Hello,

We build optical line terminals for telephone exchanges and cabinets. Each has two power supplies on one 12 V bus, so that one can be changed while the other keeps the subscribers online. Please design that hot-swap AC power supply module. We need 20,000 a year, at a works cost of about €35.

It runs from 100 to 240 V mains through a C14 inlet (IEC 60320) in its front; our cord plugs are up to 20 mm wide and 30 mm high. The terminal draws up to 180 W at 12 V: at most 15 A on the main output and 1 A on standby. The cabinet is dry, up to 45 °C, and moves air from front to rear. IEC 62368-1 applies.

The bay is 74 × 40.5 mm inside, for a 73.5 × 40 × 185 mm (CRPS) body. Its left wall, seen from behind, has a latching window: the catch stands 3 mm out, 24.5 mm above the base, with its holding face 8.5 mm behind the front. Its connector takes our card edge: 57 mm wide and centred 0.4 mm left of the middle, 1.6 mm thick, 9.3 mm past the body, underside 6 mm above the base. A keying stud in the roof needs a slot open to the rear, 3.3 mm wide with a 6.3 × 5 mm head, 28.5 mm right of centre and 175.2 mm from the front. The body must touch the bay's metal before the connector mates, and keep touching it whatever the play.

Technicians swap modules with one hand and no tools. Releasing should take under 20 N, and must be impossible while the cord is plugged in. People will tug at a latched module (70 N) and press too hard on the release (40 N). Leave 14 mm behind the handle for two fingers, let nothing but the plug stand more than 32 mm out of the front, and keep the mass under 800 g. A light should show the module's state.

Regards

# The design

**What the bay and the load demand**

I rate the module at 200 W in all, with up to 16.5 A on the main output and up to 1.5 A on standby, to leave margin over 180 W. At an estimated 89% efficiency it makes 200/0.89 − 200 = 25 W of heat and draws 200/0.89/100 = 2.2 A from 100 V mains.

The mechanical cases are a 70 N pull on a latched module and a 40 N thumb on the release, which the program enters as 80 N and 50 N for margin. The first runs from the handle through the front plate, the tray and the latch's rivets to the hook. Left and right are as seen from behind, and x, y and z start at the middle, the front face and the underside.

**Fitting fan, inlet and latch into one front face**

There are 71.9 mm between the walls. The fan, the inlet and the latch's stroke share them, and this settles the layout.

| Question | Taken | Alternative at the brief's limits | Why it loses |
|---|---|---|---|
| Cooling | Fan | Bare case, 0.042 m² at about 8 W/m²K | 25/(0.042 × 8) = 74 K, so about 119 °C in a 45 °C cabinet |
| Fan size | 40 mm, through windows in floor and cover | 30 mm, between the sheets | (30/40)² = 56% of the face area |
| Inlet | Upright, flange 24 mm wide | Lying, 31 mm wide | 40 + 31 = 71 mm leaves no room for a latch |
| Latch | One long spring leaf | Lever, pin and coil spring | More pieces to buy and fit, against the €35 |
| Case sheet | 0.8 mm steel | 1.2 mm steel | About 45,000 mm² of sheet: 140 g more, so 840 g |

Air at a 15 K rise needs 25/(1.2 × 1005 × 15) = 1.4 l/s. The fan moves 15 CFM, or 7 l/s, in free air, five times the need; the flow left behind grilles and parts is to be measured.

**A latch that should let go only without the cord**

The latch is a 1 mm leaf of hardened 420 stainless, 11 mm wide, riveted inside the left wall. It bends from y = −55.5. At the front plate the thumb moves it 5.35 mm before it meets the end of its slot there. For a uniform strip pushed at y = 19.5 that takes 6 × 200,000 × 0.917 × 5.35/(55.1² × 169.9) = 11 N. Strip 5% over its thickness would raise that to 13 N.

The hook must go in 3 mm. The formula gives 3.8 mm at its crest, and I count on 3.5 mm until it is tested. A leaf bending from y = −30 would need 56 N, and its hook would go in only 2.6 mm.

The stem drops to pass under the inlet's flange, and the thumb grip lies below a plug up to 34 mm high. A guard on the leaf rises beside the plug, 0.5 mm clear of one 20 mm wide. With 1.3 mm there, a 16 mm plug would let the guard move 3.3 mm and the hook about 2 mm. With the bay's play, only a tip rounded by 0.8 mm might then still hold.

As drawn, a 16 mm plug stops the guard after 2.5 mm. The hook's face moves 47² × 178/(62.6² × 162.4) = 62% as far, or 1.55 mm. Its nose is rounded by 0.5 mm and the bay's play takes another 0.5 mm, so 3 − 0.5 − 0.5 − 1.55 = 0.45 mm of square face still holds. With a plug 14.5 mm wide nothing of it would be left.

**A handle in front of the fan**

A fixed handle would always cross the middle of the fan. A bail on two rivets folds up or down until its grip meets the fan screws, and wave washers hold it where it is left. Its ears are lanced out of the fan grille, so they need no extra piece.

The front plate hangs on a fold only 25 mm long, because the fan's window takes the rest. A flange riveted inside the right wall also carries the pull into the tray, and a lip between inlet and fan stiffens the plate beside the handle's left ear.

**A smooth box that earths itself**

The tray's walls step in by 0.8 mm behind the cover's flanges, so the sides stay flat. The cover screws have 120° heads: the cone is (5 − 2.5)/2/tan 60° = 0.72 mm deep and sinks into 0.8 mm sheet. A 90° cone would need 1.25 mm. Drawn collars double the thread to 1.6 mm.

A strip of six spring fingers on top and another below stand 0.9 mm proud. The bay's gap is 0.5 mm at most on one face, so each finger stays pressed by 0.4 mm. The fingers lie about 42 mm behind the front and touch long before the 9.3 mm card edge mates.

**From mains to 12 V on one board**

The peak of 240 V mains plus 10% is 373 V, so a boost stage charges the bulk capacitor to 390 V over the whole input range. At 12 V, diodes dropping 0.5 V would lose 15 × 0.5 = 7.5 W. Two 3 milliohm transistors rectify instead, at about 1 W each.

The board's 1.6 mm thickness and 6 mm height come from the card edge. Control parts stand on an upright 44 × 24 mm card, which frees board area. The long heat sink lies on the return of the 390 V bus, so it keeps 3.15 mm from the stepped wall, with insulating film between.

**Pieces and how 20,000 a year are made**

The cost aim favours dies over laser cutting and separate folding, and bought standard parts elsewhere.

| Piece | Material | Process | What it asks |
|---|---|---|---|
| Tray, cover | DX51D galvanised, 0.8 mm | Progressive die | One thickness and bend radius, reliefs at folds |
| Latch, bail | 420 stainless, 1 mm | Progressive die, then hardened | 1.5 mm bend radius or more |
| Both grips | PC-ABS V0 | Insert moulding | 1° draft, walls of about 1 mm or more |
| EMI strips | 301 spring stainless, 0.1 mm | Blanked, formed on a multi-slide | 0.4 mm radius, a joining spine |
| Heat sinks | 6063-T6 | Extruded, sawn, drilled, tapped | One section for both |
| Liners; label | PC V0; PET | Steel-rule die | Flat, round corners |
| Main board; control card | FR-4 | Four layers, wave soldered; two layers, reflow | Leaded parts on top; parts on one side |

Fan, inlet, lamp, power parts, standoffs, screws and rivets are bought.

**Building it from above**

1. Clinch the standoffs and rivet the tray's front corner.
2. Slide the latch in from the front and rivet it, then rivet on the handle.
3. Fit the lower EMI strip, liners, lamp and bumpers.
4. Lower the finished board past the latch and screw it down.
5. Lower the inlet into its open slot and screw down its earth lug.
6. Lower the fan in and screw it from the front. Connect the plugs.
7. Fit the cover, with its own EMI strip and liner, then its six screws and the label.

**Check against the brief**

| Target | Verdict |
|---|---|
| 20,000 a year | The processes suit it; assembly and test hours are to be worked out |
| €35 | Not costed; served by stamped pieces, a latch made from one strip and a standard fan |
| 100 to 240 V, 180 W, 15 A and 1 A | Rated 200 W, 16.5 A and 1.5 A; to be tested |
| 45 °C, air front to rear | Direction met; device temperatures to be tested |
| C14 and cord plugs | Met: room for 21 × 34 mm |
| Bay, window, card edge, key | Met as drawn: body 73.5 × 40 × 185 mm; catch 3 mm out, 24.5 mm up, 8.5 mm back; card edge 57 × 1.6 mm, 9.3 mm out, 6 mm up; slot 3.3 mm wide, its head 6.3 × 5 mm |
| Earth first, constant contact | Met as drawn: at least 0.4 mm of finger squeeze; spring-back after pressing flat to be tested |
| One hand, no tools | No tools: met; one hand: to be tested with the snug handle |
| Release under 20 N | About 13 N; to be tested |
| Locked by the cord | By geometry, plugs 16 to 20 mm wide block it, but the plug's own play and give aren't in the sum; to be tested with the cords |
| 70 N pull, 40 N thumb | To be tested |
| 14 mm for fingers | Depth met: 18.6 mm, and 16.0 mm over the fan screws, handle straight out. The 31.4 mm between the legs is snug for two fingers; to be tested |
| 32 mm in front | Met: 28.2 mm |
| 800 g | Met by estimate: about 700 g |
| State light | A green lamp sits below the plug; the circuit that signals the state isn't in the model yet |
| IEC 62368-1 | No opening admits a 12 mm finger; insulation and the rest to be tested |

**Weak spots**

- The hook clears the bay by only about 0.5 mm when released. If a sample falls short, the latch's slot in the front plate must grow.
- The guard relies on the plug's width about 7 mm in front of the plate. A plug that tapers to 14.5 mm or less there may not block the latch. The buyer must name the narrowest; under 16 mm, the guard must change.
- The handle's ears hang on folds 6 mm wide in 0.8 mm sheet. They are the first place to look in the pull test. Their bending, and that of the plate's 25 mm fold, must be worked out before the die is cut.
- The small parts are not drawn. The 12 V control loop, the surge clamps and the parts that keep a failed module from pulling down the shared bus still need proving on a sample.
- Nothing is sealed against dust. The cabinet is dry, but the buyer still has to say how clean it is.

design.py (build123d, millimetres) builds the pieces and their assembly, and ends with product, the parts list, where each made piece names the folder of its shop programs. Its other words: bodies: what moves as one, the first standing still; joins: how the copies of a body hold; joints: a tree, each at 0 in the pose drawn; holds_by: the pair that keeps a setting, or hand, or load; flexible: thin and springy; stops: copies that meet at the end of a range; cables: drawn only; order: each copy with the way it comes from, and how far; show: about six seconds of the product at work; stands: false if it is held, hung or bolted down; mounted: what a wall, door or bench holds; set: formed after fitting; part_of: the larger machine; limbs: a latch, tab or flap that bends as part of its piece; yearly: how many are made in a year; spec: the ratings, loads, sizes and flows of such a product; tools: tool points with their payload. Part 1 of 2:

FILE: design.py
"""Hot-swap 200 W AC power supply module. In the sizes, x = 0 is the middle, y = 0 the front face and z = 0 the tray's underside."""
from math import atan, degrees, radians, tan

from build123d import *


# Case: slides into a CRPS bay
WIDTH, LENGTH, HEIGHT = 73.5, 185, 40
SHEET, BEND_R = 0.8, 0.7
FOLD = SHEET + BEND_R
SIDE = WIDTH / 2
INSIDE = SIDE - SHEET
SEAM = 1  # walls and cover begin this far behind the front face
RELIEF = 1
JOGGLE_Z, JOGGLE_ANGLE = 27.2, 25  # the walls step in behind the cover's flanges
FLANGE_Z = 29.5  # lower edge of the cover's flanges
TAB_YS, TAB_LENGTH, NOTCH_LENGTH, NOTCH_X = (-47.5, -121, -171), 3.7, 5.8, -34.8  # from their front ends
CORNER_SCREW = (-31.9, -4.7)
CORNER_TAB_X, CORNER_TAB_Y, CORNER_TAB_Z = -28.3, -9, 37  # its tab is folded in from the left wall
SEAT_X, SEAT_ZS = -33.5, (30, 36)  # a flange of the left wall seats the inlet and shuts the front beside it
SIDE_SCREW_YS, SIDE_SCREW_Z = {-1: (-27, -169), 1: (-27, -124, -169)}, 34  # left and right
CASE_HEAD = 5
CASE_THREAD, CASE_HOLE, CASE_SCREW_LENGTH, COLLAR, CONE = 2.5, 3, 3, 0.8, 120  # thin-head screws in drawn collars
RIVET_D, RIVET_HOLE, RIVET_HEAD, RIVET_CONE, TAIL_HEIGHT = 2, 2.1, 3.2, 90, 0.4
RETURN_ZS, RETURN_LENGTH, RETURN_GAP = (2.5, 26), 11, 0.04  # the front plate's flange inside the right wall
RETURN_RIVETS, RETURN_HOLE = ((-7, 8), (-7, 20)), 2.4  # riveted to the wall, through holes with play for the bends
LIP_X, LIP_ZS, LIP_DEPTH = -7.5, (12, 35.5), 8  # a lip between inlet and fan carries the handle's left ear
KEY_X, KEY_Y, KEY_HEAD, KEY_R, KEY_NECK, KEY_FLARE = 28.5, -175.2, (6.3, 5), 1.5, 3.3, 1.3
BAR, BAR_PITCH, POST_X, POST_WIDTH = 1.2, 13.6, 32.7, 2.1  # rear grille
GRILLE_Z, GRILLE_ROWS, GRILLE_SLOT, RAIL, GRILLE_LIP = 8.6, 5, 3.8, 2, 3.5
LEG_X, LEG_PLAY = 29.5, 0.3  # its legs straddle the card and stand in notches of the floor

# Fan: 40 x 40 x 20, holes on a 32 square
FAN, FAN_DEPTH, FAN_HOLES, FAN_FLANGE, FAN_CORNER = 40, 20, 32, 2.4, 3
FAN_BORE, FAN_HUB, FAN_BOSS, FAN_PILOT, FAN_BLADES = 38, 20, 7, 3, 7
FAN_X, FAN_Z = 14.5, HEIGHT / 2
FAN_WINDOW, FAN_WINDOW_Y = 38.6, -21.2
FAN_SCREW, FAN_SCREW_LENGTH, FAN_SCREW_HOLE = 3.5, 12, 3.9
VENT_RADII, VENT_WIDTH, VENT_WEB, VENT_EYE = (5.8, 11.3, 16.8), 4.1, 1.4, 4.7

# Inlet: IEC 60320 C14, upright
INLET_X, INLET_Z = -17.8, 24.5
INLET_FLANGE, INLET_PROUD, INLET_BODY, INLET_DEPTH, INLET_PLAY = (24, 31), 3, (20, 27.4), 18, 0.1
C14_RECESS, C14_DEPTH, C14_PIN, C14_PIN_LENGTH, C14_PITCH, C14_EARTH, C14_LEAD = (16.3, 24.25), 18.5, (4, 2), 12, 14, 4, 3
TERMINAL, KEY_PLAY = 6, 0.3
INLET_KEY, INLET_KEY_Y, TONGUE_WIDTH, TONGUE_Y = (8.8, 2.2), -2.2, 18.4, -0.1
LAMP_Z, LAMP_D, LAMP_LENGTH, LAMP_BARB = 5.2, 4, 7, 0.3

# Latch. The leaf is long, so that its hook follows most of the thumb's stroke
LEAF, LEAF_WIDTH, LEAF_Z = 1, 11, 17
LEAF_R = 1.5  # the least that this strip bends to
LEAF_END, LEAF_ROOT, LEAF_RIVET_YS = -74.5, -55.5, (-59, -71)
LEAF_GAP, LEAF_JOGGLE, REST_Y = 1.1, 25, -4.3  # it steps off the wall to hide the hook's heel, and rests on it at the front
LEAF_X = LEAF / 2 - INSIDE
HOOK_Y, HOOK_PROUD, HOOK_NOSE, HOOK_LENGTH = -8.5, 3, 1.6, 8
HOOK_Z = LEAF_Z + LEAF_WIDTH / 2 + LEAF_R + LEAF / 2
HOOK_SLOT_Y, HOOK_SLOT = -17.5, 2.2  # open to the front, where the latch slides in
LATCH_STOP_X = -29.6  # end of the leaf's slot in the front plate
DROP_YS, STEM = (-12, -1.5), 7  # the stem drops to pass under the inlet's flange
GUARD_X, GUARD_Y = -28.3, 4  # a guard rises beside the mains plug, which stops it before the hook lets go
THUMB_Z, THUMB_HEIGHT, TANG = 3.9, 6.8, 4.8  # grip and tang lie under a plug up to 34 high
CRANK_Y, THUMB_X, THUMB_YS, THUMB = 7.1, -28, (7.7, 28.2), 4
RIB_PITCH, RIB_Y, RIB_WIDTH, RIB_HEIGHT = 5, 19.5, 2.8, 0.7
KEY_HOLE, KEY_HOLE_YS, TIP_Y = 1.8, (14, 21.5), 26.5  # the grip keys through the tang
DRAFT = 1

# Handle
PIVOT_Y, HANDLE_DROOP, EAR_X, EAR_WIDTH = 4.4, 32, 17, 6
WAVE, WAVE_D, WAVE_BORE = 0.5, 5, 2.2  # a wave washer, riveted down to this height between each ear and the bail, gives the friction
BAIL, BAIL_R, BAIL_JOGGLE_Y, BAIL_JOGGLE = 1, 1.5, 3.8, 25
GRIP, GRIP_WIDTH, GRIP_SPAN, GRIP_REACH, GRIP_START, GRIP_CORNER = 3.2, 8, 37.8, 17.4, 8.1, 6.6

# EMI strips, one on each broad face
EMI_Y, EMI_SLOT, EMI_SLOT_PITCH, EMI_WEB = -42.4, (30, 1.8), 9.3, 8.9
FINGERS, FINGER_PITCH, FINGER_GAP, FINGER_SPAN = 6, 4.8, 0.5, 9.4
FOIL, FOIL_R, FINGER_RISE, FINGER_KNEE, FINGER_HOOK, FINGER_ROOT = 0.1, 0.4, 0.9, 0.15, 0.8, -0.3

# Label, and the insulating film on floor, cover and walls
LABEL, LABEL_AT, LABEL_R, LABEL_FILM = (26, 55), (-0.7, -97.7), 0.5, 0.1
LINER, LINER_R, BROAD_LINER, BROAD_LINER_Y = 0.25, 2, (68, 143), -101
LINER_GLUE = 0.1
WALL_LINER, WALL_LINER_YS = (36, 90), (-121, -75)  # stuck to the wall above its step; the left one begins behind the latch

BOARD, BOARD_Z, BOARD_WIDTH, BOARD_FRONT, BOARD_REAR = 1.6, 6, 67, -23, -183.5  # it drops in past collars and latch
BOARD_TOP = BOARD_Z + BOARD
BOARD_LEG_X, BOARD_LEG_Y, BOARD_BAY_X, BOARD_BAY_Y = -25.5, -13, -5.5, -26.5  # round the inlet and the earth post
CARD_WIDTH, CARD_X, CARD_PROUD, CARD_CORNER = 57, -0.4, 9.3, 1.7
CARD_BEVEL, CARD_BEVEL_DEPTH = 20, 1
CARD_FINGER_X, CARD_PITCH, CARD_FINGER, CARD_PAD, CARD_PAD_XS = -26.8, 2.2, 1.5, 18.6, (-2.6, 17)
POSTS = ((-29.5, -17), (29.5, -27), (-28.2, -176), (28.2, -176))
STANDOFF_D, M3_HOLE = 4.2, 3.2
BUMPERS, BUMPER_D, BUMPER = ((-28, -90), (28, -90)), 9, 5.5  # rubber, squeezed under the middle of the board's span

# Earth terminal, on a post of its own behind the inlet
EARTH_POST, EARTH_POST_D = (-10, -22), 5.4
EARTH_THREAD, EARTH_HOLE, EARTH_HEAD, EARTH_SCREW_LENGTH = 3.5, 3.7, 7, 6
WASHER, TOOTH, LUG, LUG_REACH, LUG_AXIS = 0.5, 0.7, 0.6, 10, 1.5

# Heat sinks, one profile; the devices lie against the plain face
SINK_X, SINK_WIDTH, SPINE_WIDTH, FIN, FIN_GAP, FINS = 22, 10, 4.5, 1.8, 4, 4
SINK_HEIGHT = SPINE_WIDTH + FINS * (FIN + FIN_GAP)
DEVICE_Z = SPINE_WIDTH + 2 * (FIN + FIN_GAP) + FIN_GAP / 2
REBATE = (2, 7)  # the foot steps back from the devices' leads and pads
FOOT_X, SINK_LIFT = 6.5, 0.5  # the sinks stand on the collars of their solder pins, clear of the copper
SINK_PIN, SINK_KNURL, SINK_COLLAR = 2.3, 2.38, 4
LONG_SINK, LONG_SINK_Y, LONG_SINK_FEET, LONG_SINK_DEVICES = 76, -72, (-34, 33), (26, 7, -6, -19, -32)
SHORT_SINK, SHORT_SINK_Y, SHORT_SINK_FEET, SHORT_SINK_DEVICES = 23, -159.5, (-5, 5), (6, -6)
TO220, TO220_TAB, TO220_HOLE_DOWN = (4.7, 10.2, 16), 2.6, 3.3
GBU, GBU_HOLE_DOWN = (3.5, 22, 18.5), 5.5
FUSE_D, FUSE_HEIGHT, FUSE_PITCH = 5.8, 23, 7  # 5 x 20 with its leaded caps and sleeve

# Control card, upright on a right-angle header whose last two pins stand apart for creepage
CONTROL, HEADER_PITCH, HEADER_ROW = (44, 24), 2.54, 4
HEADER_PINS = [(i - 7) * HEADER_PITCH for i in (*range(11), 13, 14)]

# Leaded parts: the lead's size across its corners and the leads' places in pin order
LEAD_PLAY, LEAD_TAIL = 0.3, 1.5
LEADS = {
    "Fuse": (0.8, [(0, FUSE_PITCH), (0, 0)]),
    "Bridge": (1.4, [(-2.2, 7.62), (-2.2, 2.54), (-2.2, -2.54), (-2.2, -7.62)]),
    "Boost diode": (0.9, [(-2.6, 2.54), (-2.6, -2.54)]),
    "Switch transistor": (0.9, [(-2.6, 2.54), (-6.6, 0), (-2.6, -2.54)]),
    "Rectifier transistor": (0.9, [(-2.6, 2.54), (-6.6, 0), (-2.6, -2.54)]),
    "Filter choke": (0.8, [(-5, 4), (-5, -4), (5, -4), (5, 4)]),
    "Boost choke": (1, [(-10, -4), (10, 4)]),
    "Bulk capacitor": (1.6, [(0, -5), (0, 5)]),
    "Resonant choke": (0.8, [(-6, -5), (-6, 5)]),
    "Main transformer": (1.4, [(-9.5, 14), (0, 14), (12.5, -14), (8.5, -14), (2, -14), (-2, -14), (-8.5, -14), (-12.5, -14)]),
    "Standby transformer": (0.7, [(7, 8), (2.3, 8), (-3.5, 8), (-7, 8), (-4, -8), (4, -8)]),
    "Header": (0.9, [(0, -along) for along in HEADER_PINS]),
}
# Their places on the board by reference: piece, x, y, turn
PLACES = {
    "F1": ("Fuse", -27, -33.5, 0),
    "D1": ("Bridge", SINK_X, LONG_SINK_Y + LONG_SINK_DEVICES[0], 0),
    "D2": ("Boost diode", SINK_X, LONG_SINK_Y + LONG_SINK_DEVICES[1], 0),
    **{f"Q{1 + i}": ("Switch transistor", SINK_X, LONG_SINK_Y + y, 0) for i, y in enumerate(LONG_SINK_DEVICES[2:])},
    **{f"Q{4 + i}": ("Rectifier transistor", SINK_X, SHORT_SINK_Y + y, 0) for i, y in enumerate(SHORT_SINK_DEVICES)},
    "L1": ("Filter choke", -19.5, -51, 0),
    "L2": ("Filter choke", 6.5, -46, 90),
    "L3": ("Boost choke", 5.5, -71, -90),
    "C6": ("Bulk capacitor", -21.5, -78.5, 0),
    "L4": ("Resonant choke", 5, -94, 90),
    "T1": ("Main transformer", 14, -130, 0),
    "T2": ("Standby transformer", -21.5, -130, 0),
    "J5": ("Header", -6.85, -88, 0),
}
MAINS_HEADER, FAN_HEADER, LAMP_HEADER = (-17, -31.8), (-30, -155), (-30, -165.5)

# Wiring. The inlet comes with its plug and earth lug on; the fan's and the lamp's wires cross the mains side in sleeves with a 0.4 wall
MAINS_WIRE, MAINS_PITCH, MAINS_PLUG_HEIGHT = 2, 7.92, 16.5
LIVE_WAY, NEUTRAL_WAY = ((-15.8, -31, 33), (-18, -41, 32), (-21, -37, 29)), ((-12, -26.5, 19), (-8, -29, 27), (-11, -36, 31))
EARTH_WAY = ((-21, -27, 25), (-23.5, -25, 17), (-24, -22.5, 9))
WIRE, PLUG_PITCH, PLUG_HEIGHT, FAN_SLEEVE, LAMP_SLEEVE = 1, 2, 7, 3.4, 2.9
FAN_WAY = ((-4, -23, 34.5), (-9, -31, 36.5), (-22, -46, 36.5), (-25.5, -62, 36.5), (-25.5, -100, 36.5), (-27, -146, 29))
LAMP_WAY = ((INLET_X, -8, LAMP_Z), (-22.5, -15, 5), (-24, -19.7, 10), (-25, -20, 31), (-28, -28, 36.5), (-29.5, -100, 36.5), (-31, -152, 29))

UP = (Align.CENTER, Align.CENTER, Align.MIN)
CUT = Mode.SUBTRACT


def block(xs, ys, zs, mode=Mode.ADD):
    with Locations((min(xs), min(ys), min(zs))):
        Box(abs(xs[1] - xs[0]), abs(ys[1] - ys[0]), abs(zs[1] - zs[0]), align=Align.MIN, mode=mode)


def about(middle, size):
    return middle - size / 2, middle + size / 2


def bent(plane, corners, thickness=SHEET, radius=BEND_R):
    """Section of bent sheet, from the corners of its middle line."""
    points = [Vector(corner) for corner in corners]
    normals = [Vector(a.Y - b.Y, b.X - a.X).normalized() for a, b in zip(points, points[1:])]
    turns = list(zip(normals[:1] + normals, normals + normals[-1:]))
    left, right = ([p + (m + n) * side * thickness / 2 / (1 + m.dot(n)) for p, (m, n) in zip(points, turns)] for side in (1, -1))
    with BuildSketch(plane) as section:
        Polygon(*right, *left[::-1], align=None)
        for a, b, (m, n) in list(zip(left, right, turns))[1:-1]:
            inner, outer = (a, b) if m.cross(n).Z > 0 else (b, a)
            fillet(section.vertices().sort_by_distance(inner)[0], radius)
            fillet(section.vertices().sort_by_distance(outer)[0], radius + thickness)
    return section.sketch


def on_wall(side, y, z):
    """A place on a side of the case, with z pointing out."""
    return Location(Plane((side * SIDE, y, z), z_dir=(side, 0, 0)))


def countersink(places, hole, head, cone):
    with Locations(*places):
        CounterSinkHole(hole / 2, head / 2, depth=SHEET, counter_sink_angle=cone)


COVER_SCREWS = [Pos(*CORNER_SCREW, HEIGHT)] + [on_wall(side, y, SIDE_SCREW_Z) for side, ys in SIDE_SCREW_YS.items() for y in ys]
COLLARS = [place * Pos(0, 0, -SHEET) for place in COVER_SCREWS]
FLUSH_RIVETS = [on_wall(-1, y, LEAF_Z) for y in LEAF_RIVET_YS]
CORNER_RIVETS = [on_wall(1, *spot) for spot in RETURN_RIVETS]
CORNER_GRIP = 2 * SHEET + RETURN_GAP
FRONT = Plane((FAN_X, 0, FAN_Z), x_dir=(-1, 0, 0), z_dir=(0, 1, 0))  # the front face, about the fan's axis


def emi_slots():
    with BuildSketch() as slots:
        with Locations((0, EMI_Y)):
            with GridLocations(0, EMI_SLOT_PITCH, 1, 2):
                SlotOverall(*EMI_SLOT)
            Rectangle(EMI_SLOT[0] - 2 * EMI_SLOT[1], EMI_WEB, mode=CUT)
    return slots.sketch


def fan_vents():
    """Rings of slots between six spokes, clear of the handle's ears."""
    ear_tip = EAR_X + FOLD - PIVOT_Y - EAR_WIDTH / 2 - RELIEF
    with BuildSketch(FRONT) as vents:
        for radius in VENT_RADII:
            Circle(VENT_RADII[-1] + VENT_RADII[0] - radius + VENT_WIDTH / 2)
            Circle(VENT_RADII[-1] + VENT_RADII[0] - radius - VENT_WIDTH / 2, mode=CUT)
        for angle in (45, 135):
            Rectangle(FAN, VENT_WEB, rotation=angle, mode=CUT)
        with PolarLocations(ear_tip - RELIEF - VENT_WEB, 2):
            Rectangle(FAN / 2, EAR_WIDTH + 2 * (RELIEF + VENT_WEB), align=(Align.MIN, Align.CENTER), mode=CUT)
        Circle(VENT_EYE / 2)
    return vents.sketch, ear_tip


def make_tray():
    mid, lower, upper = SHEET / 2, SIDE - SHEET / 2, INSIDE - SHEET / 2
    wall = [(lower, mid), (lower, JOGGLE_Z), (upper, JOGGLE_Z + SHEET / tan(radians(JOGGLE_ANGLE))), (upper, HEIGHT)]
    window, slot = about(FAN_X, FAN_WINDOW), about(INLET_X, INLET_BODY[0] + 2 * INLET_PLAY)
    corner, return_x, sill = FOLD + RELIEF, INSIDE - RETURN_GAP, INLET_Z - INLET_BODY[1] / 2
    vents, ear_tip = fan_vents()
    with BuildPart() as tray:
        # floor and walls, with three tabs standing up on the left
        extrude(bent(Plane.XZ.offset(SEAM), [(-x, z) for x, z in wall[::-1]] + wall), LENGTH - SEAM, dir=(0, -1, 0))
        block((-SIDE, SIDE), (0, -LENGTH), (HEIGHT - FOLD, HEIGHT), CUT)
        for y in TAB_YS:
            block(about(-upper, SHEET), (y, y - TAB_LENGTH), (HEIGHT - FOLD, HEIGHT))
        block((-SIDE, SIDE), (0, -corner), (0, corner), CUT)
        block(window, (0, FAN_WINDOW_Y), (0, SHEET), CUT)
        for side in (-1, 1):
            block((side * (LEG_X - LEG_PLAY), side * (POST_X + LEG_PLAY)), (-LENGTH, SHEET - LENGTH), (0, SHEET), CUT)
        extrude(emi_slots(), SHEET, mode=CUT)
        with Locations(*POSTS):
            Hole(STANDOFF_D / 2, depth=SHEET)
        with Locations(EARTH_POST):
            Hole(EARTH_POST_D / 2, depth=SHEET)
        # front plate, folded up beside the fan
        extrude(bent(Plane.YZ.offset(LATCH_STOP_X), [(-corner, mid), (-mid, mid), (-mid, corner)]), window[0] - LATCH_STOP_X, dir=(1, 0, 0))
        block((LATCH_STOP_X, return_x - FOLD), (-SHEET, 0), (corner, HEIGHT))
        block((window[0] + RELIEF, window[1]), (-SHEET, 0), (0, corner))
        block((return_x - FOLD, SIDE), (-SHEET, 0), (RETURN_ZS[1] + RELIEF, HEIGHT))
        block((return_x - corner, return_x), (-SHEET, 0), (RETURN_ZS[1], RETURN_ZS[1] + RELIEF), CUT)
        block((LATCH_STOP_X, slot[1]), (-SHEET, 0), (sill, HEIGHT), CUT)
        extrude(vents, -SHEET, mode=CUT)
        with BuildSketch(FRONT):
            with GridLocations(FAN_HOLES, FAN_HOLES, 2, 2):
                Circle(FAN_SCREW_HOLE / 2)
            with Locations((FAN_X - INLET_X, LAMP_Z - FAN_Z)):
                Circle(LAMP_D / 2)
            with PolarLocations(ear_tip - RELIEF, 2):
                Rectangle(EAR_X + FOLD + 1.5 * RELIEF - ear_tip, EAR_WIDTH + 2 * RELIEF, align=(Align.MIN, Align.CENTER))
        extrude(amount=-SHEET, mode=CUT)
        # the handle's ears, lanced out of the grille
        for side in (-1, 1):
            x = FAN_X + side * (EAR_X + mid)
            extrude(bent(Plane.XY.offset(FAN_Z), [(x + side * 2 * RELIEF, -mid), (x, -mid), (x, PIVOT_Y)]), EAR_WIDTH / 2, both=True)
            with Locations(Location((x, PIVOT_Y, FAN_Z), (0, 90, 0))):
                Cylinder(EAR_WIDTH / 2, SHEET)
                Cylinder(RIVET_HOLE / 2, SHEET, mode=CUT)
        # lip and return flange
        block((slot[1], LIP_X + FOLD), (-SHEET, 0), (sill, LIP_ZS[1] + RELIEF), CUT)
        lip = [(LIP_X + corner, -mid), (LIP_X + mid, -mid), (LIP_X + mid, -LIP_DEPTH)]
        extrude(bent(Plane.XY.offset(LIP_ZS[0]), lip), LIP_ZS[1] - LIP_ZS[0], dir=(0, 0, 1))
        flange = [(return_x - corner, -mid), (return_x - mid, -mid), (return_x - mid, -RETURN_LENGTH)]
        extrude(bent(Plane.XY.offset(RETURN_ZS[0]), flange), RETURN_ZS[1] - RETURN_ZS[0], dir=(0, 0, 1))
        # the left wall's front end: hook slot, inlet seat and corner tab
        block((-SIDE, -INSIDE), (0, HOOK_SLOT_Y), about(HOOK_Z, HOOK_SLOT), CUT)
        block((-SIDE, SEAT_X), (0, -corner), (HOOK_Z, HEIGHT), CUT)
        block((-SIDE, SEAT_X), (0, CORNER_TAB_Y - RELIEF), (CORNER_TAB_Z, HEIGHT), CUT)
        extrude(bent(Plane.XY.offset(SEAT_ZS[0]), [(-upper, -corner), (-upper, -mid), (SEAT_X, -mid)]), SEAT_ZS[1] - SEAT_ZS[0], dir=(0, 0, 1))
        block((SEAT_X, slot[0]), (-SHEET, 0), (sill + RELIEF / 2, HEIGHT))
        tab = [(-upper, CORNER_TAB_Z), (-upper, HEIGHT - SHEET - mid), (CORNER_TAB_X, HEIGHT - SHEET - mid)]
        extrude(bent(Plane.XZ.offset(SEAM), tab), -CORNER_TAB_Y - SEAM, dir=(0, -1, 0))
        # rivet holes and tapped collars
        with Locations(*CORNER_RIVETS), Locations((0, 0, -CORNER_GRIP)):
            Hole(RETURN_HOLE / 2, depth=SHEET)
        countersink(FLUSH_RIVETS + CORNER_RIVETS, RIVET_HOLE, RIVET_HEAD, RIVET_CONE)
        with Locations(*COLLARS):
            Cylinder((CASE_THREAD + SHEET) / 2, SHEET + COLLAR, align=UP, rotation=(180, 0, 0))
            Hole(CASE_THREAD / 2, depth=SHEET + COLLAR)
    return tray.part

def make_cover():
    mid, rear, post = SHEET / 2, FOLD - LENGTH, POST_X + POST_WIDTH
    top = (HEIGHT - SHEET, HEIGHT)
    with BuildPart() as cover:
        section = [(mid - SIDE, FLANGE_Z), (mid - SIDE, HEIGHT - mid), (SIDE - mid, HEIGHT - mid), (SIDE - mid, FLANGE_Z)]
        extrude(bent(Plane.XZ.offset(SEAM), section), -rear - SEAM, dir=(0, -1, 0))
        block(about(INLET_X, TONGUE_WIDTH), (TONGUE_Y, -SEAM), top)
        # rear grille: its top row of openings runs through the fold, and a lip stiffens its lower edge
        grille = [(rear + RELIEF, HEIGHT - mid), (mid - LENGTH, HEIGHT - mid), (mid - LENGTH, 0)]
        extrude(bent(Plane.YZ, grille), post, both=True)
        block((-LEG_X, LEG_X), (rear, -LENGTH), (0, GRILLE_Z + FOLD), CUT)
        sill = GRILLE_Z + FOLD + 2 * SHEET
        lip = [(mid - LENGTH, sill), (mid - LENGTH, GRILLE_Z + mid), (GRILLE_LIP - LENGTH, GRILLE_Z + mid)]
        extrude(bent(Plane.YZ, lip), LEG_X - RELIEF, both=True)
        for side in (-1, 1):
            block((side * POST_X, side * post), (rear, -LENGTH), (0, FOLD), CUT)
        for row in range(GRILLE_ROWS):
            z = sill + row * (GRILLE_SLOT + RAIL)
            bar, end, head = (2 * BAR, LEG_X, z + GRILLE_SLOT) if row < GRILLE_ROWS - 1 else (BAR, POST_X, HEIGHT)
            edges = [-end, *[x for i in range(4) for x in about((i - 1.5) * BAR_PITCH, bar)], end]
            for xs in zip(edges[::2], edges[1::2]):
                block(xs, (rear, -LENGTH), (z, head), CUT)
        # windows for the fan, the inlet's key, the tray's tabs, the EMI strip and the bay's key
        block(about(FAN_X, FAN_WINDOW), (0, FAN_WINDOW_Y), top, CUT)
        block(about(INLET_X, INLET_KEY[0]), about(INLET_KEY_Y, INLET_KEY[1]), top, CUT)
        for y in TAB_YS:
            block((-SIDE, NOTCH_X), (y + KEY_PLAY, y - NOTCH_LENGTH), (HEIGHT - FOLD - RELIEF / 2, HEIGHT), CUT)
        with BuildSketch(Plane.XY.offset(HEIGHT)):
            add(emi_slots())
            with Locations((KEY_X, KEY_Y)):
                RectangleRounded(*KEY_HEAD, KEY_R)
            neck = [(KEY_NECK / 2, KEY_Y), (KEY_NECK / 2, rear + KEY_FLARE), (KEY_NECK / 2 + KEY_FLARE, rear)]
            Polygon(*[(KEY_X - x, y) for x, y in neck], *[(KEY_X + x, y) for x, y in neck[::-1]], align=None)
        extrude(amount=-SHEET, mode=CUT)
        countersink(COVER_SCREWS, CASE_HOLE, CASE_HEAD, CONE)
    return cover.part


def make_latch():
    """z = 0 is the middle of the tang."""
    free_x, run = LEAF_X + LEAF_GAP, LEAF_GAP / tan(radians(LEAF_JOGGLE))
    leaf_z, hook_z, heel, tip = LEAF_Z - THUMB_Z, HOOK_Z - THUMB_Z, free_x - LEAF / 2 - LEAF_R, -SIDE - HOOK_PROUD
    (low, high), (rear, front), stem_top = about(leaf_z, LEAF_WIDTH), DROP_YS, STEM - TANG / 2
    neck_x = THUMB_X - LEAF - LEAF_R
    leaf = [(LEAF_X, LEAF_END), (LEAF_X, LEAF_ROOT), (free_x, LEAF_ROOT + run), (free_x, REST_Y - run), (LEAF_X, REST_Y),
            (LEAF_X, CRANK_Y), (THUMB_X, CRANK_Y), (THUMB_X, TIP_Y)]
    with BuildPart() as latch:
        extrude(bent(Plane.XY.offset(-TANG / 2), leaf, LEAF, LEAF_R), high + TANG / 2, dir=(0, 0, 1))
        with BuildSketch(Plane.YZ):
            with Locations((rear, low)):
                RectangleRounded(LENGTH, HEIGHT, LEAF, align=Align.MAX)
            with Locations((front, stem_top)):
                RectangleRounded(GUARD_Y - front, HEIGHT, LEAF, align=Align.MIN)
        extrude(amount=-SIDE, mode=CUT)
        # the crank keeps its height as the guard, and steps down to the tang
        with BuildSketch(Plane.XZ):
            with Locations((neck_x, TANG / 2)):
                RectangleRounded(SIDE, HEIGHT, LEAF / 2, align=Align.MIN)
        extrude(amount=-THUMB_YS[1], mode=CUT)
        with BuildSketch(Plane.XZ.offset(-CRANK_Y)):
            with Locations((GUARD_X, stem_top)):
                RectangleRounded(GUARD_X - neck_x + LEAF, high - stem_top, LEAF, align=(Align.MAX, Align.MIN))
        extrude(amount=LEAF / 2, both=True)
        # hook: square face to the front, ramp to the rear
        extrude(bent(Plane.XZ.offset(-HOOK_Y), [(free_x, leaf_z), (free_x, hook_z), (tip, hook_z)], LEAF, LEAF_R), HOOK_LENGTH, dir=(0, -1, 0))
        with BuildSketch(Plane.XY.offset(hook_z)):
            Polygon((tip, HOOK_Y - HOOK_NOSE), (tip, HOOK_Y - HOOK_LENGTH), (heel, HOOK_Y - HOOK_LENGTH), align=None)
        extrude(amount=LEAF, both=True, mode=CUT)
        fillet(latch.edges().filter_by(Axis.Z).group_by(Axis.X)[0], LEAF / 2)
        with Locations(*[Location((LEAF_X, y, leaf_z), (0, 90, 0)) for y in LEAF_RIVET_YS]):
            Hole(RIVET_HOLE / 2, depth=LEAF)
        with Locations(*[Location((THUMB_X, y, 0), (0, 90, 0)) for y in KEY_HOLE_YS]):
            Hole(KEY_HOLE / 2, depth=LEAF)
    return latch.part


def make_latch_grip():
    face = THUMB_X - THUMB / 2
    with BuildPart() as grip:
        with BuildSketch(Plane.YZ.offset(THUMB_X)):
            with Locations((sum(THUMB_YS) / 2, 0)):
                RectangleRounded(THUMB_YS[1] - THUMB_YS[0], THUMB_HEIGHT, 1)
        extrude(amount=THUMB / 2, both=True, taper=DRAFT)
        with BuildSketch(Plane.YZ.offset(face)):
            with Locations((RIB_Y, 0)), GridLocations(RIB_PITCH, 0, 3, 1):
                SlotOverall(TANG, RIB_WIDTH, rotation=90)
        extrude(amount=-RIB_HEIGHT, taper=40)
        add(make_latch(), mode=CUT)
    return grip.part


def make_bail():
    """About its pivot, standing straight out."""
    eye_x, leg_x, reach = EAR_X - WAVE - BAIL / 2, (GRIP_SPAN - GRIP) / 2, GRIP_REACH - GRIP / 2
    leg = [(eye_x, 0), (eye_x, BAIL_JOGGLE_Y), (leg_x, BAIL_JOGGLE_Y + (leg_x - eye_x) / tan(radians(BAIL_JOGGLE))), (leg_x, GRIP_START)]
    with BuildPart() as bail:
        extrude(bent(Plane.XY, leg, BAIL, BAIL_R), EAR_WIDTH / 2, both=True)
        extrude(bent(Plane.XY, [leg[-1], (leg_x, reach), (0, reach)], BAIL, GRIP_CORNER - (GRIP + BAIL) / 2), EAR_WIDTH / 2, both=True)
        with Locations(Location((eye_x, 0, 0), (0, 90, 0))):
            Cylinder(EAR_WIDTH / 2, BAIL)
            Cylinder(RIVET_HOLE / 2, BAIL, mode=CUT)
        mirror(about=Plane.YZ)
    return bail.part


def make_handle_grip():
    leg_x, reach = (GRIP_SPAN - GRIP) / 2, GRIP_REACH - GRIP / 2
    with BuildPart() as grip:
        bow = [(-leg_x, GRIP_START), (-leg_x, reach), (leg_x, reach), (leg_x, GRIP_START)]
        extrude(bent(Plane.XY, bow, GRIP, GRIP_CORNER - GRIP), GRIP_WIDTH / 2, dir=(0, 0, 1))
        draft(grip.faces().filter_by(lambda f: abs(f.normal_at().Z) < 0.1), Plane.XY, DRAFT)
        mirror(about=Plane.XY)
        add(make_bail(), mode=CUT)
    return grip.part


def make_emi_strip():
    """z = 0 is the outer face of the sheet that it hooks round."""
    half, tip, under = FINGER_SPAN / 2, EMI_WEB / 2 - FINGER_HOOK, -SHEET - FOIL / 2
    gable = [(tip, under), (half, under), (half, FINGER_KNEE), (0, FINGER_RISE - FOIL / 2), (-half, FINGER_KNEE), (-half, under), (-tip, under)]
    with BuildPart() as strip:
        extrude(bent(Plane.YZ, gable, FOIL, FOIL_R), (FINGERS * FINGER_PITCH - FINGER_GAP) / 2, both=True)
        for i in range(1, FINGERS):
            gap = about((i - FINGERS / 2) * FINGER_PITCH, FINGER_GAP)
            block(gap, (-FINGER_SPAN, FINGER_SPAN), (FINGER_ROOT, FINGER_RISE), CUT)
            block(gap, (-FINGER_SPAN, 0), (-2 * SHEET, 0), CUT)
    return strip.part


def film(size, corner, thickness):
    with BuildPart() as sheet:
        with BuildSketch():
            RectangleRounded(*size, corner)
        extrude(amount=thickness)
    return sheet.part


def make_liner():
    return film(BROAD_LINER, LINER_R, LINER)


def make_wall_liner():
    return film(WALL_LINER, LINER_R, LINER)


def make_label():
    return film(LABEL, LABEL_R, LABEL_FILM)


def sink(length, feet, devices):
    """x = 0 is the plain face, z = 0 the foot."""
    with BuildPart() as body:
        with BuildSketch(Plane.XZ) as profile:
            Rectangle(SINK_WIDTH, SINK_HEIGHT, align=Align.MIN)
            with Locations(*[(SPINE_WIDTH, SPINE_WIDTH + i * (FIN + FIN_GAP)) for i in range(FINS)]):
                Rectangle(SINK_WIDTH, FIN_GAP, align=Align.MIN, mode=CUT)
            Rectangle(*REBATE, align=Align.MIN, mode=CUT)
            fillet(profile.vertices(), 0.5)
        extrude(amount=length / 2, both=True)
        with Locations(*[(FOOT_X, y, 0) for y in feet]):
            Cylinder(SINK_PIN / 2, SPINE_WIDTH + 1, align=UP, mode=CUT)
        with Locations(*[Location((0, y, DEVICE_Z), (0, 90, 0)) for y in devices]):
            Cylinder(1.5, SPINE_WIDTH + 1, align=UP, mode=CUT)
    return body.part


def make_long_sink():
    return sink(LONG_SINK, LONG_SINK_FEET, LONG_SINK_DEVICES)


def make_short_sink():
    return sink(SHORT_SINK, SHORT_SINK_FEET, SHORT_SINK_DEVICES)


SINK_FEET = [(SINK_X + FOOT_X, LONG_SINK_Y + y) for y in LONG_SINK_FEET] + [(SINK_X + FOOT_X, SHORT_SINK_Y + y) for y in SHORT_SINK_FEET]


def board_outline():
    edge, (left, right), tip = BOARD_WIDTH / 2, about(CARD_X, CARD_WIDTH), -LENGTH - CARD_PROUD
    with BuildSketch() as outline:
        Polygon((-edge, BOARD_LEG_Y), (-edge, BOARD_REAR), (left, BOARD_REAR), (left, tip), (right, tip), (right, BOARD_REAR),
                (edge, BOARD_REAR), (edge, BOARD_FRONT), (BOARD_BAY_X, BOARD_FRONT), (BOARD_BAY_X, BOARD_BAY_Y),
                (BOARD_LEG_X, BOARD_BAY_Y), (BOARD_LEG_X, BOARD_LEG_Y), align=None)
        fillet(outline.vertices().filter_by_position(Axis.Y, BOARD_REAR, 0), 1)
        chamfer(outline.vertices().group_by(Axis.Y)[0], CARD_CORNER)
    return outline.sketch


def make_main_board():
    tip, rise = -LENGTH - CARD_PROUD, CARD_BEVEL_DEPTH * tan(radians(CARD_BEVEL))
    with BuildPart() as board:
        with BuildSketch():
            add(board_outline())
            with Locations(*POSTS):
                Circle(M3_HOLE / 2, mode=CUT)
            with Locations(*SINK_FEET):
                Circle((SINK_PIN + LEAD_PLAY) / 2, mode=CUT)
            for piece, x, y, turn in PLACES.values():
                lead, spots = LEADS[piece]
                with Locations(Location((x, y), turn)), Locations(*spots):
                    Circle((lead + LEAD_PLAY) / 2, mode=CUT)
        extrude(amount=BOARD)
        with BuildSketch(Plane.YZ):
            Polygon((tip, 0), (tip + CARD_BEVEL_DEPTH, 0), (tip, rise), align=None)
            Polygon((tip, BOARD), (tip, BOARD - rise), (tip + CARD_BEVEL_DEPTH, BOARD), align=None)
        extrude(amount=SIDE, both=True, mode=CUT)
    return board.part


def control_outline():
    with BuildSketch() as outline:
        RectangleRounded(*CONTROL, 1, align=(Align.CENTER, Align.MIN))
    return outline.sketch


def make_control_card():
    with BuildPart() as card:
        extrude(control_outline(), BOARD)
        with Locations(*[(along, HEADER_ROW, BOARD) for along in HEADER_PINS]):
            Hole((LEADS["Header"][0] + LEAD_PLAY) / 2)
    return card.part


# Bought parts, to their outlines

def leads(piece, top):
    lead, spots = LEADS[piece]
    with Locations(*[(x, y, -BOARD - LEAD_TAIL) for x, y in spots]):
        Cylinder(lead / 2, BOARD + LEAD_TAIL + top, align=UP)


def device(piece, size, tab, hole_down):
    """A power package standing against a sink at x = 0."""
    thick, wide, high = size
    screw_z = SINK_LIFT + DEVICE_Z
    top = screw_z + hole_down
    with BuildPart() as body:
        block((-tab, 0), about(0, wide), (top - high, top))
        block((-thick, 0), about(0, wide), (top - high, screw_z - hole_down))
        with Locations(Location((0, 0, screw_z), (0, 90, 0))):
            Hole(M3_HOLE / 2, depth=thick)
        lead, spots = LEADS[piece]
        for x, y in spots:
            if x < -thick:  # the drain lead is cranked forward, for creepage
                block((x - lead, -tab), about(y, 2 * lead), about(top - high, 2 * lead))
        leads(piece, top - high)
    return body.part


def make_bridge():
    return device("Bridge", GBU, GBU[0], GBU_HOLE_DOWN)


def make_boost_diode():
    return device("Boost diode", TO220, TO220_TAB, TO220_HOLE_DOWN)


def make_transistor():
    return device("Switch transistor", TO220, TO220_TAB, TO220_HOLE_DOWN)


def toroid(piece, diameter, width, base=1.5):
    with BuildPart() as choke:
        with BuildSketch(Plane.XZ):
            with Locations((0, diameter / 2 + base / 2)):
                Circle(diameter / 2)
                Circle(diameter / 6, mode=CUT)
        extrude(amount=width / 2 - 0.5, both=True)
        fillet(choke.edges().filter_by(GeomType.CIRCLE), diameter / 8)
        Box(diameter, width, base, align=UP)
        leads(piece, base)
    return choke.part


def make_filter_choke():
    return toroid("Filter choke", 18, 12)


def make_boost_choke():
    return toroid("Boost choke", 26, 14)


def ferrite(piece, width, depth, height, base=3):
    """Two core halves round an upright winding, on a pinned bobbin."""
    yoke = height / 7
    with BuildPart() as wound:
        Box(width, depth, base, align=UP)
        block(about(0, width), about(0, 0.6 * depth), (base, height))
        block(about(0, width - 2 * yoke), about(0, depth), (base + yoke, height - yoke), CUT)
        Cylinder(min(width - 2 * yoke, depth) / 2 - 0.5, height - yoke, align=UP)
        leads(piece, base)
    return wound.part


def make_resonant_choke():
    return ferrite("Resonant choke", 16, 15, 18)


def make_main_transformer():
    return ferrite("Main transformer", 32, 32, 27)


def make_standby_transformer():
    return ferrite("Standby transformer", 20, 19, 18)


def make_bulk_capacitor():
    with BuildPart() as can:
        Cylinder(11, 25, align=UP)
        fillet(can.edges().filter_by(GeomType.CIRCLE), 1)
        leads("Bulk capacitor", 1)
    return can.part


def make_fuse():
    """It stands on one cap, and the lead of the other comes down beside it."""
    lead = LEADS["Fuse"][0]
    with BuildPart() as fuse:
        Cylinder(FUSE_D / 2, FUSE_HEIGHT, align=UP)
        fillet(fuse.edges().filter_by(GeomType.CIRCLE), 0.5)
        leads("Fuse", FUSE_HEIGHT + 2 * lead)
        with Locations(Location((0, FUSE_PITCH / 2, FUSE_HEIGHT + 2 * lead), (90, 0, 0))):
            Cylinder(0.75 * lead, FUSE_PITCH + 2 * lead)
    return fuse.part


def make_header():
    pin = LEADS["Header"][0]
    with BuildPart() as header:
        Box(HEADER_PITCH, 2 * HEADER_PINS[-1] + HEADER_PITCH, HEADER_PITCH, align=UP)
        leads("Header", HEADER_ROW + pin)
        with Locations(*[Location((0, -along, HEADER_ROW), (0, 90, 0)) for along in HEADER_PINS]):
            Cylinder(pin / 2 - 0.01, HEADER_PITCH / 2 + BOARD + 0.8, align=UP)
    return header.part


def make_fan_frame():
    """z = 0 is the intake face, the motor's struts are at the far end."""
    with BuildPart() as frame:
        with BuildSketch(Plane.XY, Plane.XY.offset(FAN_FLANGE - FAN_DEPTH)):
            RectangleRounded(FAN, FAN, FAN_CORNER)
        extrude(amount=-FAN_FLANGE)
        with BuildSketch():
            Circle(FAN / 2 - 0.1)
            with GridLocations(FAN_HOLES, FAN_HOLES, 2, 2):
                Circle(FAN_BOSS / 2)
        extrude(amount=-FAN_DEPTH)
        Hole(FAN_BORE / 2)
        with GridLocations(FAN_HOLES, FAN_HOLES, 2, 2):
            Hole(FAN_PILOT / 2)
        with BuildSketch(Plane.XY.offset(-FAN_DEPTH)):
            Circle(FAN_HUB / 2)
            for angle in (45, 135):
                Rectangle(FAN_BORE + 1, 1.5, rotation=angle)
        extrude(amount=FAN_FLANGE)
        with Locations((0, 0, -FAN_DEPTH)):
            Cylinder(3, FAN_DEPTH - 5, align=UP)
    return frame.part


def make_fan_rotor():
    low, high = FAN_FLANGE + 0.6 - FAN_DEPTH, -2
    with BuildPart() as rotor:
        with PolarLocations(0, FAN_BLADES), Locations(Location((FAN_BORE / 3, 0, (low + high) / 2), (35, 0, 0))):
            Box(FAN_BORE / 2.5, 0.9, high - low)
        Cylinder(FAN_BORE / 2 - 0.6, 2 * FAN_DEPTH, mode=Mode.INTERSECT)
        with Locations((0, 0, low)):
            Cylinder(FAN_HUB / 2, high - low, align=UP)
            Cylinder(3.05, high - low - 2.9, align=UP, mode=CUT)
    return rotor.part


# Live, neutral, earth: looking into the inlet with earth uppermost, live is on the left
C14_PINS = [(-C14_EARTH / 2, C14_PITCH / 2), (-C14_EARTH / 2, -C14_PITCH / 2), (C14_EARTH / 2, 0)]


def make_inlet():
    """z = 0 is the front plate's face, y is up."""
    top, floor = INLET_BODY[1] / 2, INLET_PROUD - C14_DEPTH
    with BuildPart() as inlet:
        with BuildSketch():
            RectangleRounded(*INLET_FLANGE, 1.5)
        extrude(amount=INLET_PROUD)
        fillet(inlet.edges().group_by(Axis.Z)[-1], 0.5)
        block(about(0, INLET_BODY[0]), (-top, top), (-INLET_DEPTH, 0))
        # catches behind the plate and in the cover's window, and a pad under the cover
        key = about(0, INLET_KEY[0] - 2 * KEY_PLAY)
        block(key, (-top - 1.5, HEIGHT - INLET_Z - INLET_PLAY), about(INLET_KEY_Y, INLET_KEY[1] - 2 * KEY_PLAY))
        block(key, (-top - 1.5, 0), (-SHEET, INLET_KEY_Y))
        block(key, (0, HEIGHT - INLET_Z - SHEET), (INLET_KEY_Y, -INLET_DEPTH / 2))
        with BuildSketch(Plane.XY.offset(INLET_PROUD)) as recess:
            Rectangle(*C14_RECESS)
            chamfer(recess.vertices().group_by(Axis.X)[-1], 4)
        extrude(amount=-C14_DEPTH, mode=CUT)
        for (x, y), lead in zip(C14_PINS, (0, 0, C14_LEAD)):
            block(about(x, C14_PIN[0]), about(y, C14_PIN[1]), (floor, floor + C14_PIN_LENGTH + lead))
            block(about(x, C14_PIN[0]), about(y, SHEET), (-INLET_DEPTH, -INLET_DEPTH - TERMINAL))
    return inlet.part


def make_lamp():
    with BuildPart() as lamp:
        Cylinder(LAMP_D / 2 + 0.5, 0.8, align=UP)
        Cylinder(1.5, 2.5, align=UP)
        fillet(lamp.edges().group_by(Axis.Z)[-1], 1.2)
        Cylinder(LAMP_D / 2 - 0.05, LAMP_LENGTH, align=UP, rotation=(180, 0, 0))
        with Locations((0, 0, -SHEET)):
            Cone(LAMP_D / 2 + LAMP_BARB, LAMP_D / 2 - 0.1, 2, align=UP, rotation=(180, 0, 0))
    return lamp.part


def cross_recess(z, size, depth):
    with Locations((0, 0, z)):
        Box(size, size / 4, 2 * depth, mode=CUT)
        Box(size / 4, size, 2 * depth, mode=CUT)


def pan_screw(d, length, head, high, point=0.35):
    with BuildPart() as screw:
        Cylinder(head / 2, high, align=UP)
        fillet(screw.edges().group_by(Axis.Z)[-1], 0.65 * high)
        with Locations((0, 0, point - length)):
            Cylinder(d / 2, length - point, align=UP)
            Cone(d / 2, d / 2 - min(point, d / 2 - 0.3), point, align=UP, rotation=(180, 0, 0))
        cross_recess(high, head / 2, high / 2)
    return screw.part


def make_m3_screw(length):
    return pan_screw(3, length, 5.6, 2.4)

def make_fan_screw():
    return pan_screw(FAN_SCREW, FAN_SCREW_LENGTH, 7, 2.6, point=0.7)


def make_earth_screw():
    return pan_screw(EARTH_THREAD, EARTH_SCREW_LENGTH, EARTH_HEAD, 2.6)


def flush_head(head, d, cone):
    Cone(head / 2, d / 2, (head - d) / 2 / tan(radians(cone / 2)), align=UP, rotation=(180, 0, 0))


def make_cover_screw():
    with BuildPart() as screw:
        flush_head(CASE_HEAD, CASE_THREAD, CONE)
        Cylinder(CASE_THREAD / 2, CASE_SCREW_LENGTH, align=UP, rotation=(180, 0, 0))
        cross_recess(0, 1.8, 0.7)
    return screw.part


def make_flush_rivet(grip):
    with BuildPart() as rivet:
        flush_head(RIVET_HEAD, RIVET_D, RIVET_CONE)
        Cylinder(RIVET_D / 2, grip, align=UP, rotation=(180, 0, 0))
        with Locations((0, 0, -grip - TAIL_HEIGHT)):
            Cylinder(RIVET_HEAD / 2, TAIL_HEIGHT, align=UP)
    return rivet.part


def make_pivot_rivet():
    grip = SHEET + WAVE + BAIL
    with BuildPart() as rivet:
        Cylinder(RIVET_D / 2, grip, align=UP, rotation=(180, 0, 0))
        with Locations((0, 0, 0), (0, 0, -grip - TAIL_HEIGHT)):
            Cylinder(RIVET_HEAD / 2, TAIL_HEIGHT, align=UP)
    return rivet.part


def clinch_standoff(outside, thread):
    with BuildPart() as standoff:
        Cylinder(outside / 2, BOARD_Z, align=UP)
        Hole(thread / 2)
    return standoff.part


def make_standoff():
    return clinch_standoff(STANDOFF_D, 3)


def make_earth_post():
    return clinch_standoff(EARTH_POST_D, EARTH_THREAD)


def plain_washer(outside, bore, height):
    with BuildPart() as washer:
        Cylinder(outside / 2, height, align=UP)
        Hole(bore / 2)
    return washer.part


def make_sink_pin():
    """z = 0 is the board's top face."""
    with BuildPart() as pin:
        Cylinder(SINK_KNURL / 2, SINK_LIFT + SPINE_WIDTH, align=UP)
        Cylinder(SINK_COLLAR / 2, SINK_LIFT, align=UP)
        Cylinder(SINK_PIN / 2, BOARD + LEAD_TAIL, align=UP, rotation=(180, 0, 0))
    return pin.part


def make_bumper():
    with BuildPart() as bumper:
        Cylinder(BUMPER_D / 2, BUMPER, align=UP)
    return bumper.part


def make_wave_washer():
    return plain_washer(WAVE_D, WAVE_BORE, WAVE)


def make_toothed_washer():
    with BuildPart() as washer:
        with BuildSketch():
            Circle(EARTH_HEAD / 2)
            Circle(EARTH_HOLE / 2, mode=CUT)
            with PolarLocations(EARTH_HOLE / 2, 8):  # the teeth lie inside, on the post's face
                Rectangle(2 * TOOTH, TOOTH, mode=CUT)
        extrude(amount=WASHER)
    return washer.part


def make_earth_lug():
    with BuildPart() as lug:
        Cylinder(EARTH_HEAD / 2, LUG, align=UP)
        block((-LUG_REACH, 0), about(0, 3), (0, LUG))
        with Locations(Location((-LUG_REACH, 0, LUG_AXIS), (0, 90, 0))):
            Cylinder(1.6, 5, align=UP)
        Hole(EARTH_HOLE / 2)
    return lug.part


CASE = Pos(0, 0, FINGER_RISE)
LATCH = CASE * Pos(0, 0, THUMB_Z)
HANDLE = CASE * Pos(FAN_X, PIVOT_Y, FAN_Z) * Rot(-HANDLE_DROOP, 0, 0)
FAN_SEAT = CASE * Location(FRONT)
INLET = CASE * Location(Plane((INLET_X, 0, INLET_Z), x_dir=(-1, 0, 0), z_dir=(0, 1, 0)))
ON_BOARD = CASE * Pos(0, 0, BOARD_TOP)
UPRIGHT = Location(Plane((HEADER_PITCH / 2 + BOARD, 0, 0), x_dir=(0, -1, 0), z_dir=(-1, 0, 0)))
EARTH = CASE * Pos(*EARTH_POST, BOARD_Z)


def places(piece):
    return [ON_BOARD * Location((x, y), turn) for name, x, y, turn in PLACES.values() if name == piece]


if __name__ == "__main__":
    emi_strip, transistor, short_screw, long_screw = make_emi_strip(), make_transistor(), make_m3_screw(6), make_m3_screw(8)
    filter_choke, standoff, fan_screw, cover_screw = make_filter_choke(), make_standoff(), make_fan_screw(), make_cover_screw()
    flush_rivet, corner_rivet, pivot_rivet = make_flush_rivet(SHEET + LEAF), make_flush_rivet(CORNER_GRIP), make_pivot_rivet()
    liner, wall_liner, wave_washer, sink_pin, bumper = make_liner(), make_wall_liner(), make_wave_washer(), make_sink_pin(), make_bumper()
    on_sink = Pos(0, 0, SINK_LIFT + DEVICE_Z) * Rot(0, -90, 0)
    tabs = [place for piece in ("Boost diode", "Switch transistor", "Rectifier transistor") for place in places(piece)]
    assembly = Compound(children=[
        CASE * make_tray(),  # Tray-1
        CASE * make_cover(),  # Cover-1
        LATCH * make_latch(),  # Latch-1
        LATCH * make_latch_grip(),  # Latch grip-1
        HANDLE * make_bail(),  # Bail-1
        HANDLE * make_handle_grip(),  # Handle grip-1
        CASE * Pos(0, EMI_Y, HEIGHT) * emi_strip,  # EMI strip-1
        CASE * Pos(0, EMI_Y, 0) * Rot(0, 180, 0) * emi_strip,  # EMI strip-2
        CASE * Pos(0, BROAD_LINER_Y, SHEET + LINER_GLUE) * liner,  # Liner-1
        CASE * Pos(0, BROAD_LINER_Y, HEIGHT - SHEET - LINER_GLUE - LINER) * liner,  # Liner-2
        *[CASE * Location((side * (INSIDE - SHEET - LINER_GLUE), y, HEIGHT / 2), (0, -side * 90, 0)) * wall_liner for side, y in zip((-1, 1), WALL_LINER_YS)],  # Wall liner
        *[CASE * Pos(*spot, SHEET + LINER_GLUE + LINER) * bumper for spot in BUMPERS],  # Bumper
        CASE * Pos(*LABEL_AT, HEIGHT) * make_label(),  # Label-1
        CASE * Pos(0, 0, BOARD_Z) * make_main_board(),  # Main board-1
        places("Header")[0] * UPRIGHT * make_control_card(),  # Control card-1
        places("Header")[0] * make_header(),  # Header-1
        ON_BOARD * Pos(SINK_X, LONG_SINK_Y, SINK_LIFT) * make_long_sink(),  # Long sink-1
        ON_BOARD * Pos(SINK_X, SHORT_SINK_Y, SINK_LIFT) * make_short_sink(),  # Short sink-1
        places("Fuse")[0] * make_fuse(),  # Fuse-1
        places("Bridge")[0] * make_bridge(),  # Bridge-1
        places("Boost diode")[0] * make_boost_diode(),  # Boost diode-1
        *[place * transistor for place in places("Switch transistor")],  # Switch transistor
        *[place * transistor for place in places("Rectifier transistor")],  # Rectifier transistor
        *[place * filter_choke for place in places("Filter choke")],  # Filter choke
        places("Boost choke")[0] * make_boost_choke(),  # Boost choke-1
        places("Bulk capacitor")[0] * make_bulk_capacitor(),  # Bulk capacitor-1
        places("Resonant choke")[0] * make_resonant_choke(),  # Resonant choke-1
        places("Main transformer")[0] * make_main_transformer(),  # Main transformer-1
        places("Standby transformer")[0] * make_standby_transformer(),  # Standby transformer-1
        FAN_SEAT * Pos(0, 0, -SHEET) * make_fan_frame(),  # Fan frame-1
        FAN_SEAT * Pos(0, 0, -SHEET) * make_fan_rotor(),  # Fan rotor-1
        INLET * make_inlet(),  # Inlet-1
        INLET * Pos(0, LAMP_Z - INLET_Z) * make_lamp(),  # Lamp-1
        *[CASE * Pos(*post) * standoff for post in POSTS],  # Standoff
        CASE * Pos(*EARTH_POST) * make_earth_post(),  # Earth post-1
        *[ON_BOARD * Pos(*post) * short_screw for post in POSTS],  # Board screw
        *[ON_BOARD * Pos(*foot) * sink_pin for foot in SINK_FEET],  # Sink pin
        places("Bridge")[0] * Pos(-GBU[0], 0) * on_sink * long_screw,  # Bridge screw-1
        *[place * Pos(-TO220_TAB, 0) * on_sink * short_screw for place in tabs],  # Device screw
        EARTH * make_toothed_washer(),  # Toothed washer-1
        EARTH * Pos(0, 0, WASHER) * make_earth_lug(),  # Earth lug-1
        EARTH * Pos(0, 0, WASHER + LUG) * make_earth_screw(),  # Earth screw-1
        *[FAN_SEAT * hole * fan_screw for hole in GridLocations(FAN_HOLES, FAN_HOLES, 2, 2)],  # Fan screw
        *[CASE * place * cover_screw for place in COVER_SCREWS],  # Cover screw
        *[CASE * place * flush_rivet for place in FLUSH_RIVETS],  # Flush rivet
        *[CASE * place * corner_rivet for place in CORNER_RIVETS],  # Corner rivet
        *[HANDLE * Pos(side * (EAR_X + SHEET), 0) * Rot(0, side * 90, 0) * pivot_rivet for side in (-1, 1)],  # Pivot rivet
        *[HANDLE * Pos(side * (EAR_X - WAVE), 0) * Rot(0, side * 90, 0) * wave_washer for side in (-1, 1)],  # Wave washer
    ])


def at(place, *point):
    return list((place * Pos(*point)).position)


def copies(piece, first, last):
    return [f"{piece}-{i}" for i in range(first, last + 1)]


def thread(d, pitch, start, end, male=True):
    return [{"male": male, "d": d, "pitch": pitch, "from": [0, 0, start], "to": [0, 0, end]}]


def hook_in(strip, z, side):
    """The spine hooks under the web first, then the fingers snap over its other edge."""
    return {"put": [strip], "turn": {"at": at(CASE, 0, EMI_Y + EMI_WEB / 2, z), "axis": [1, 0, 0], "angle": -15 * side}, "path": [[0, 0.5, 0], [0, 0, 5 * side]]}


def lead(d, colour, *points):
    """A wire on the case, heading on from each point to the next."""
    ways = [Vector(b) - Vector(a) for a, b in zip(points[:1] + points[:-1], points[1:] + points[-1:])]
    return {"d": d, "finish": f"{colour} plastic", "through": [["case", p, list(way.normalized())] for p, way in zip(points, ways)]}


def mains_wire(colour, terminal, way, side):
    x, y = MAINS_HEADER[0] + side * MAINS_PITCH / 2, MAINS_HEADER[1]
    return lead(MAINS_WIRE, colour, terminal, *[at(CASE, *p) for p in way], at(ON_BOARD, x, y, MAINS_PLUG_HEIGHT), at(ON_BOARD, x, y, 0))


def sleeved(d, start, way, header, colours):
    """A sleeve, and the wires that run through it to their plug."""
    cables = [lead(d, "black", *[at(CASE, *p) for p in way])]
    for pin, (colour, core) in enumerate(zip(colours, PolarLocations(0.6 * WIRE, len(colours)))):
        x, y = header[0], header[1] + (pin - (len(colours) - 1) / 2) * PLUG_PITCH
        run = [at(CASE * Pos(core.position.X, 0, core.position.Y), *p) for p in (start, *way)]
        cables.append(lead(WIRE, colour, *run, at(ON_BOARD, x, y, PLUG_HEIGHT), at(ON_BOARD, x, y, 0)))
    return cables


LIVE, NEUTRAL, GROUND = [at(INLET, x, y, -INLET_DEPTH - TERMINAL) for x, y in C14_PINS]
PRIMARY_DEVICES = ["Bridge-1", "Boost diode-1", *copies("Switch transistor", 1, 3)]
RECTIFIERS = copies("Rectifier transistor", 1, 2)
STANDING = ["Fuse-1", *copies("Filter choke", 1, 2), "Boost choke-1", "Bulk capacitor-1", "Resonant choke-1", "Main transformer-1", "Standby transformer-1"]
SINK_PINS = copies("Sink pin", 1, 4)
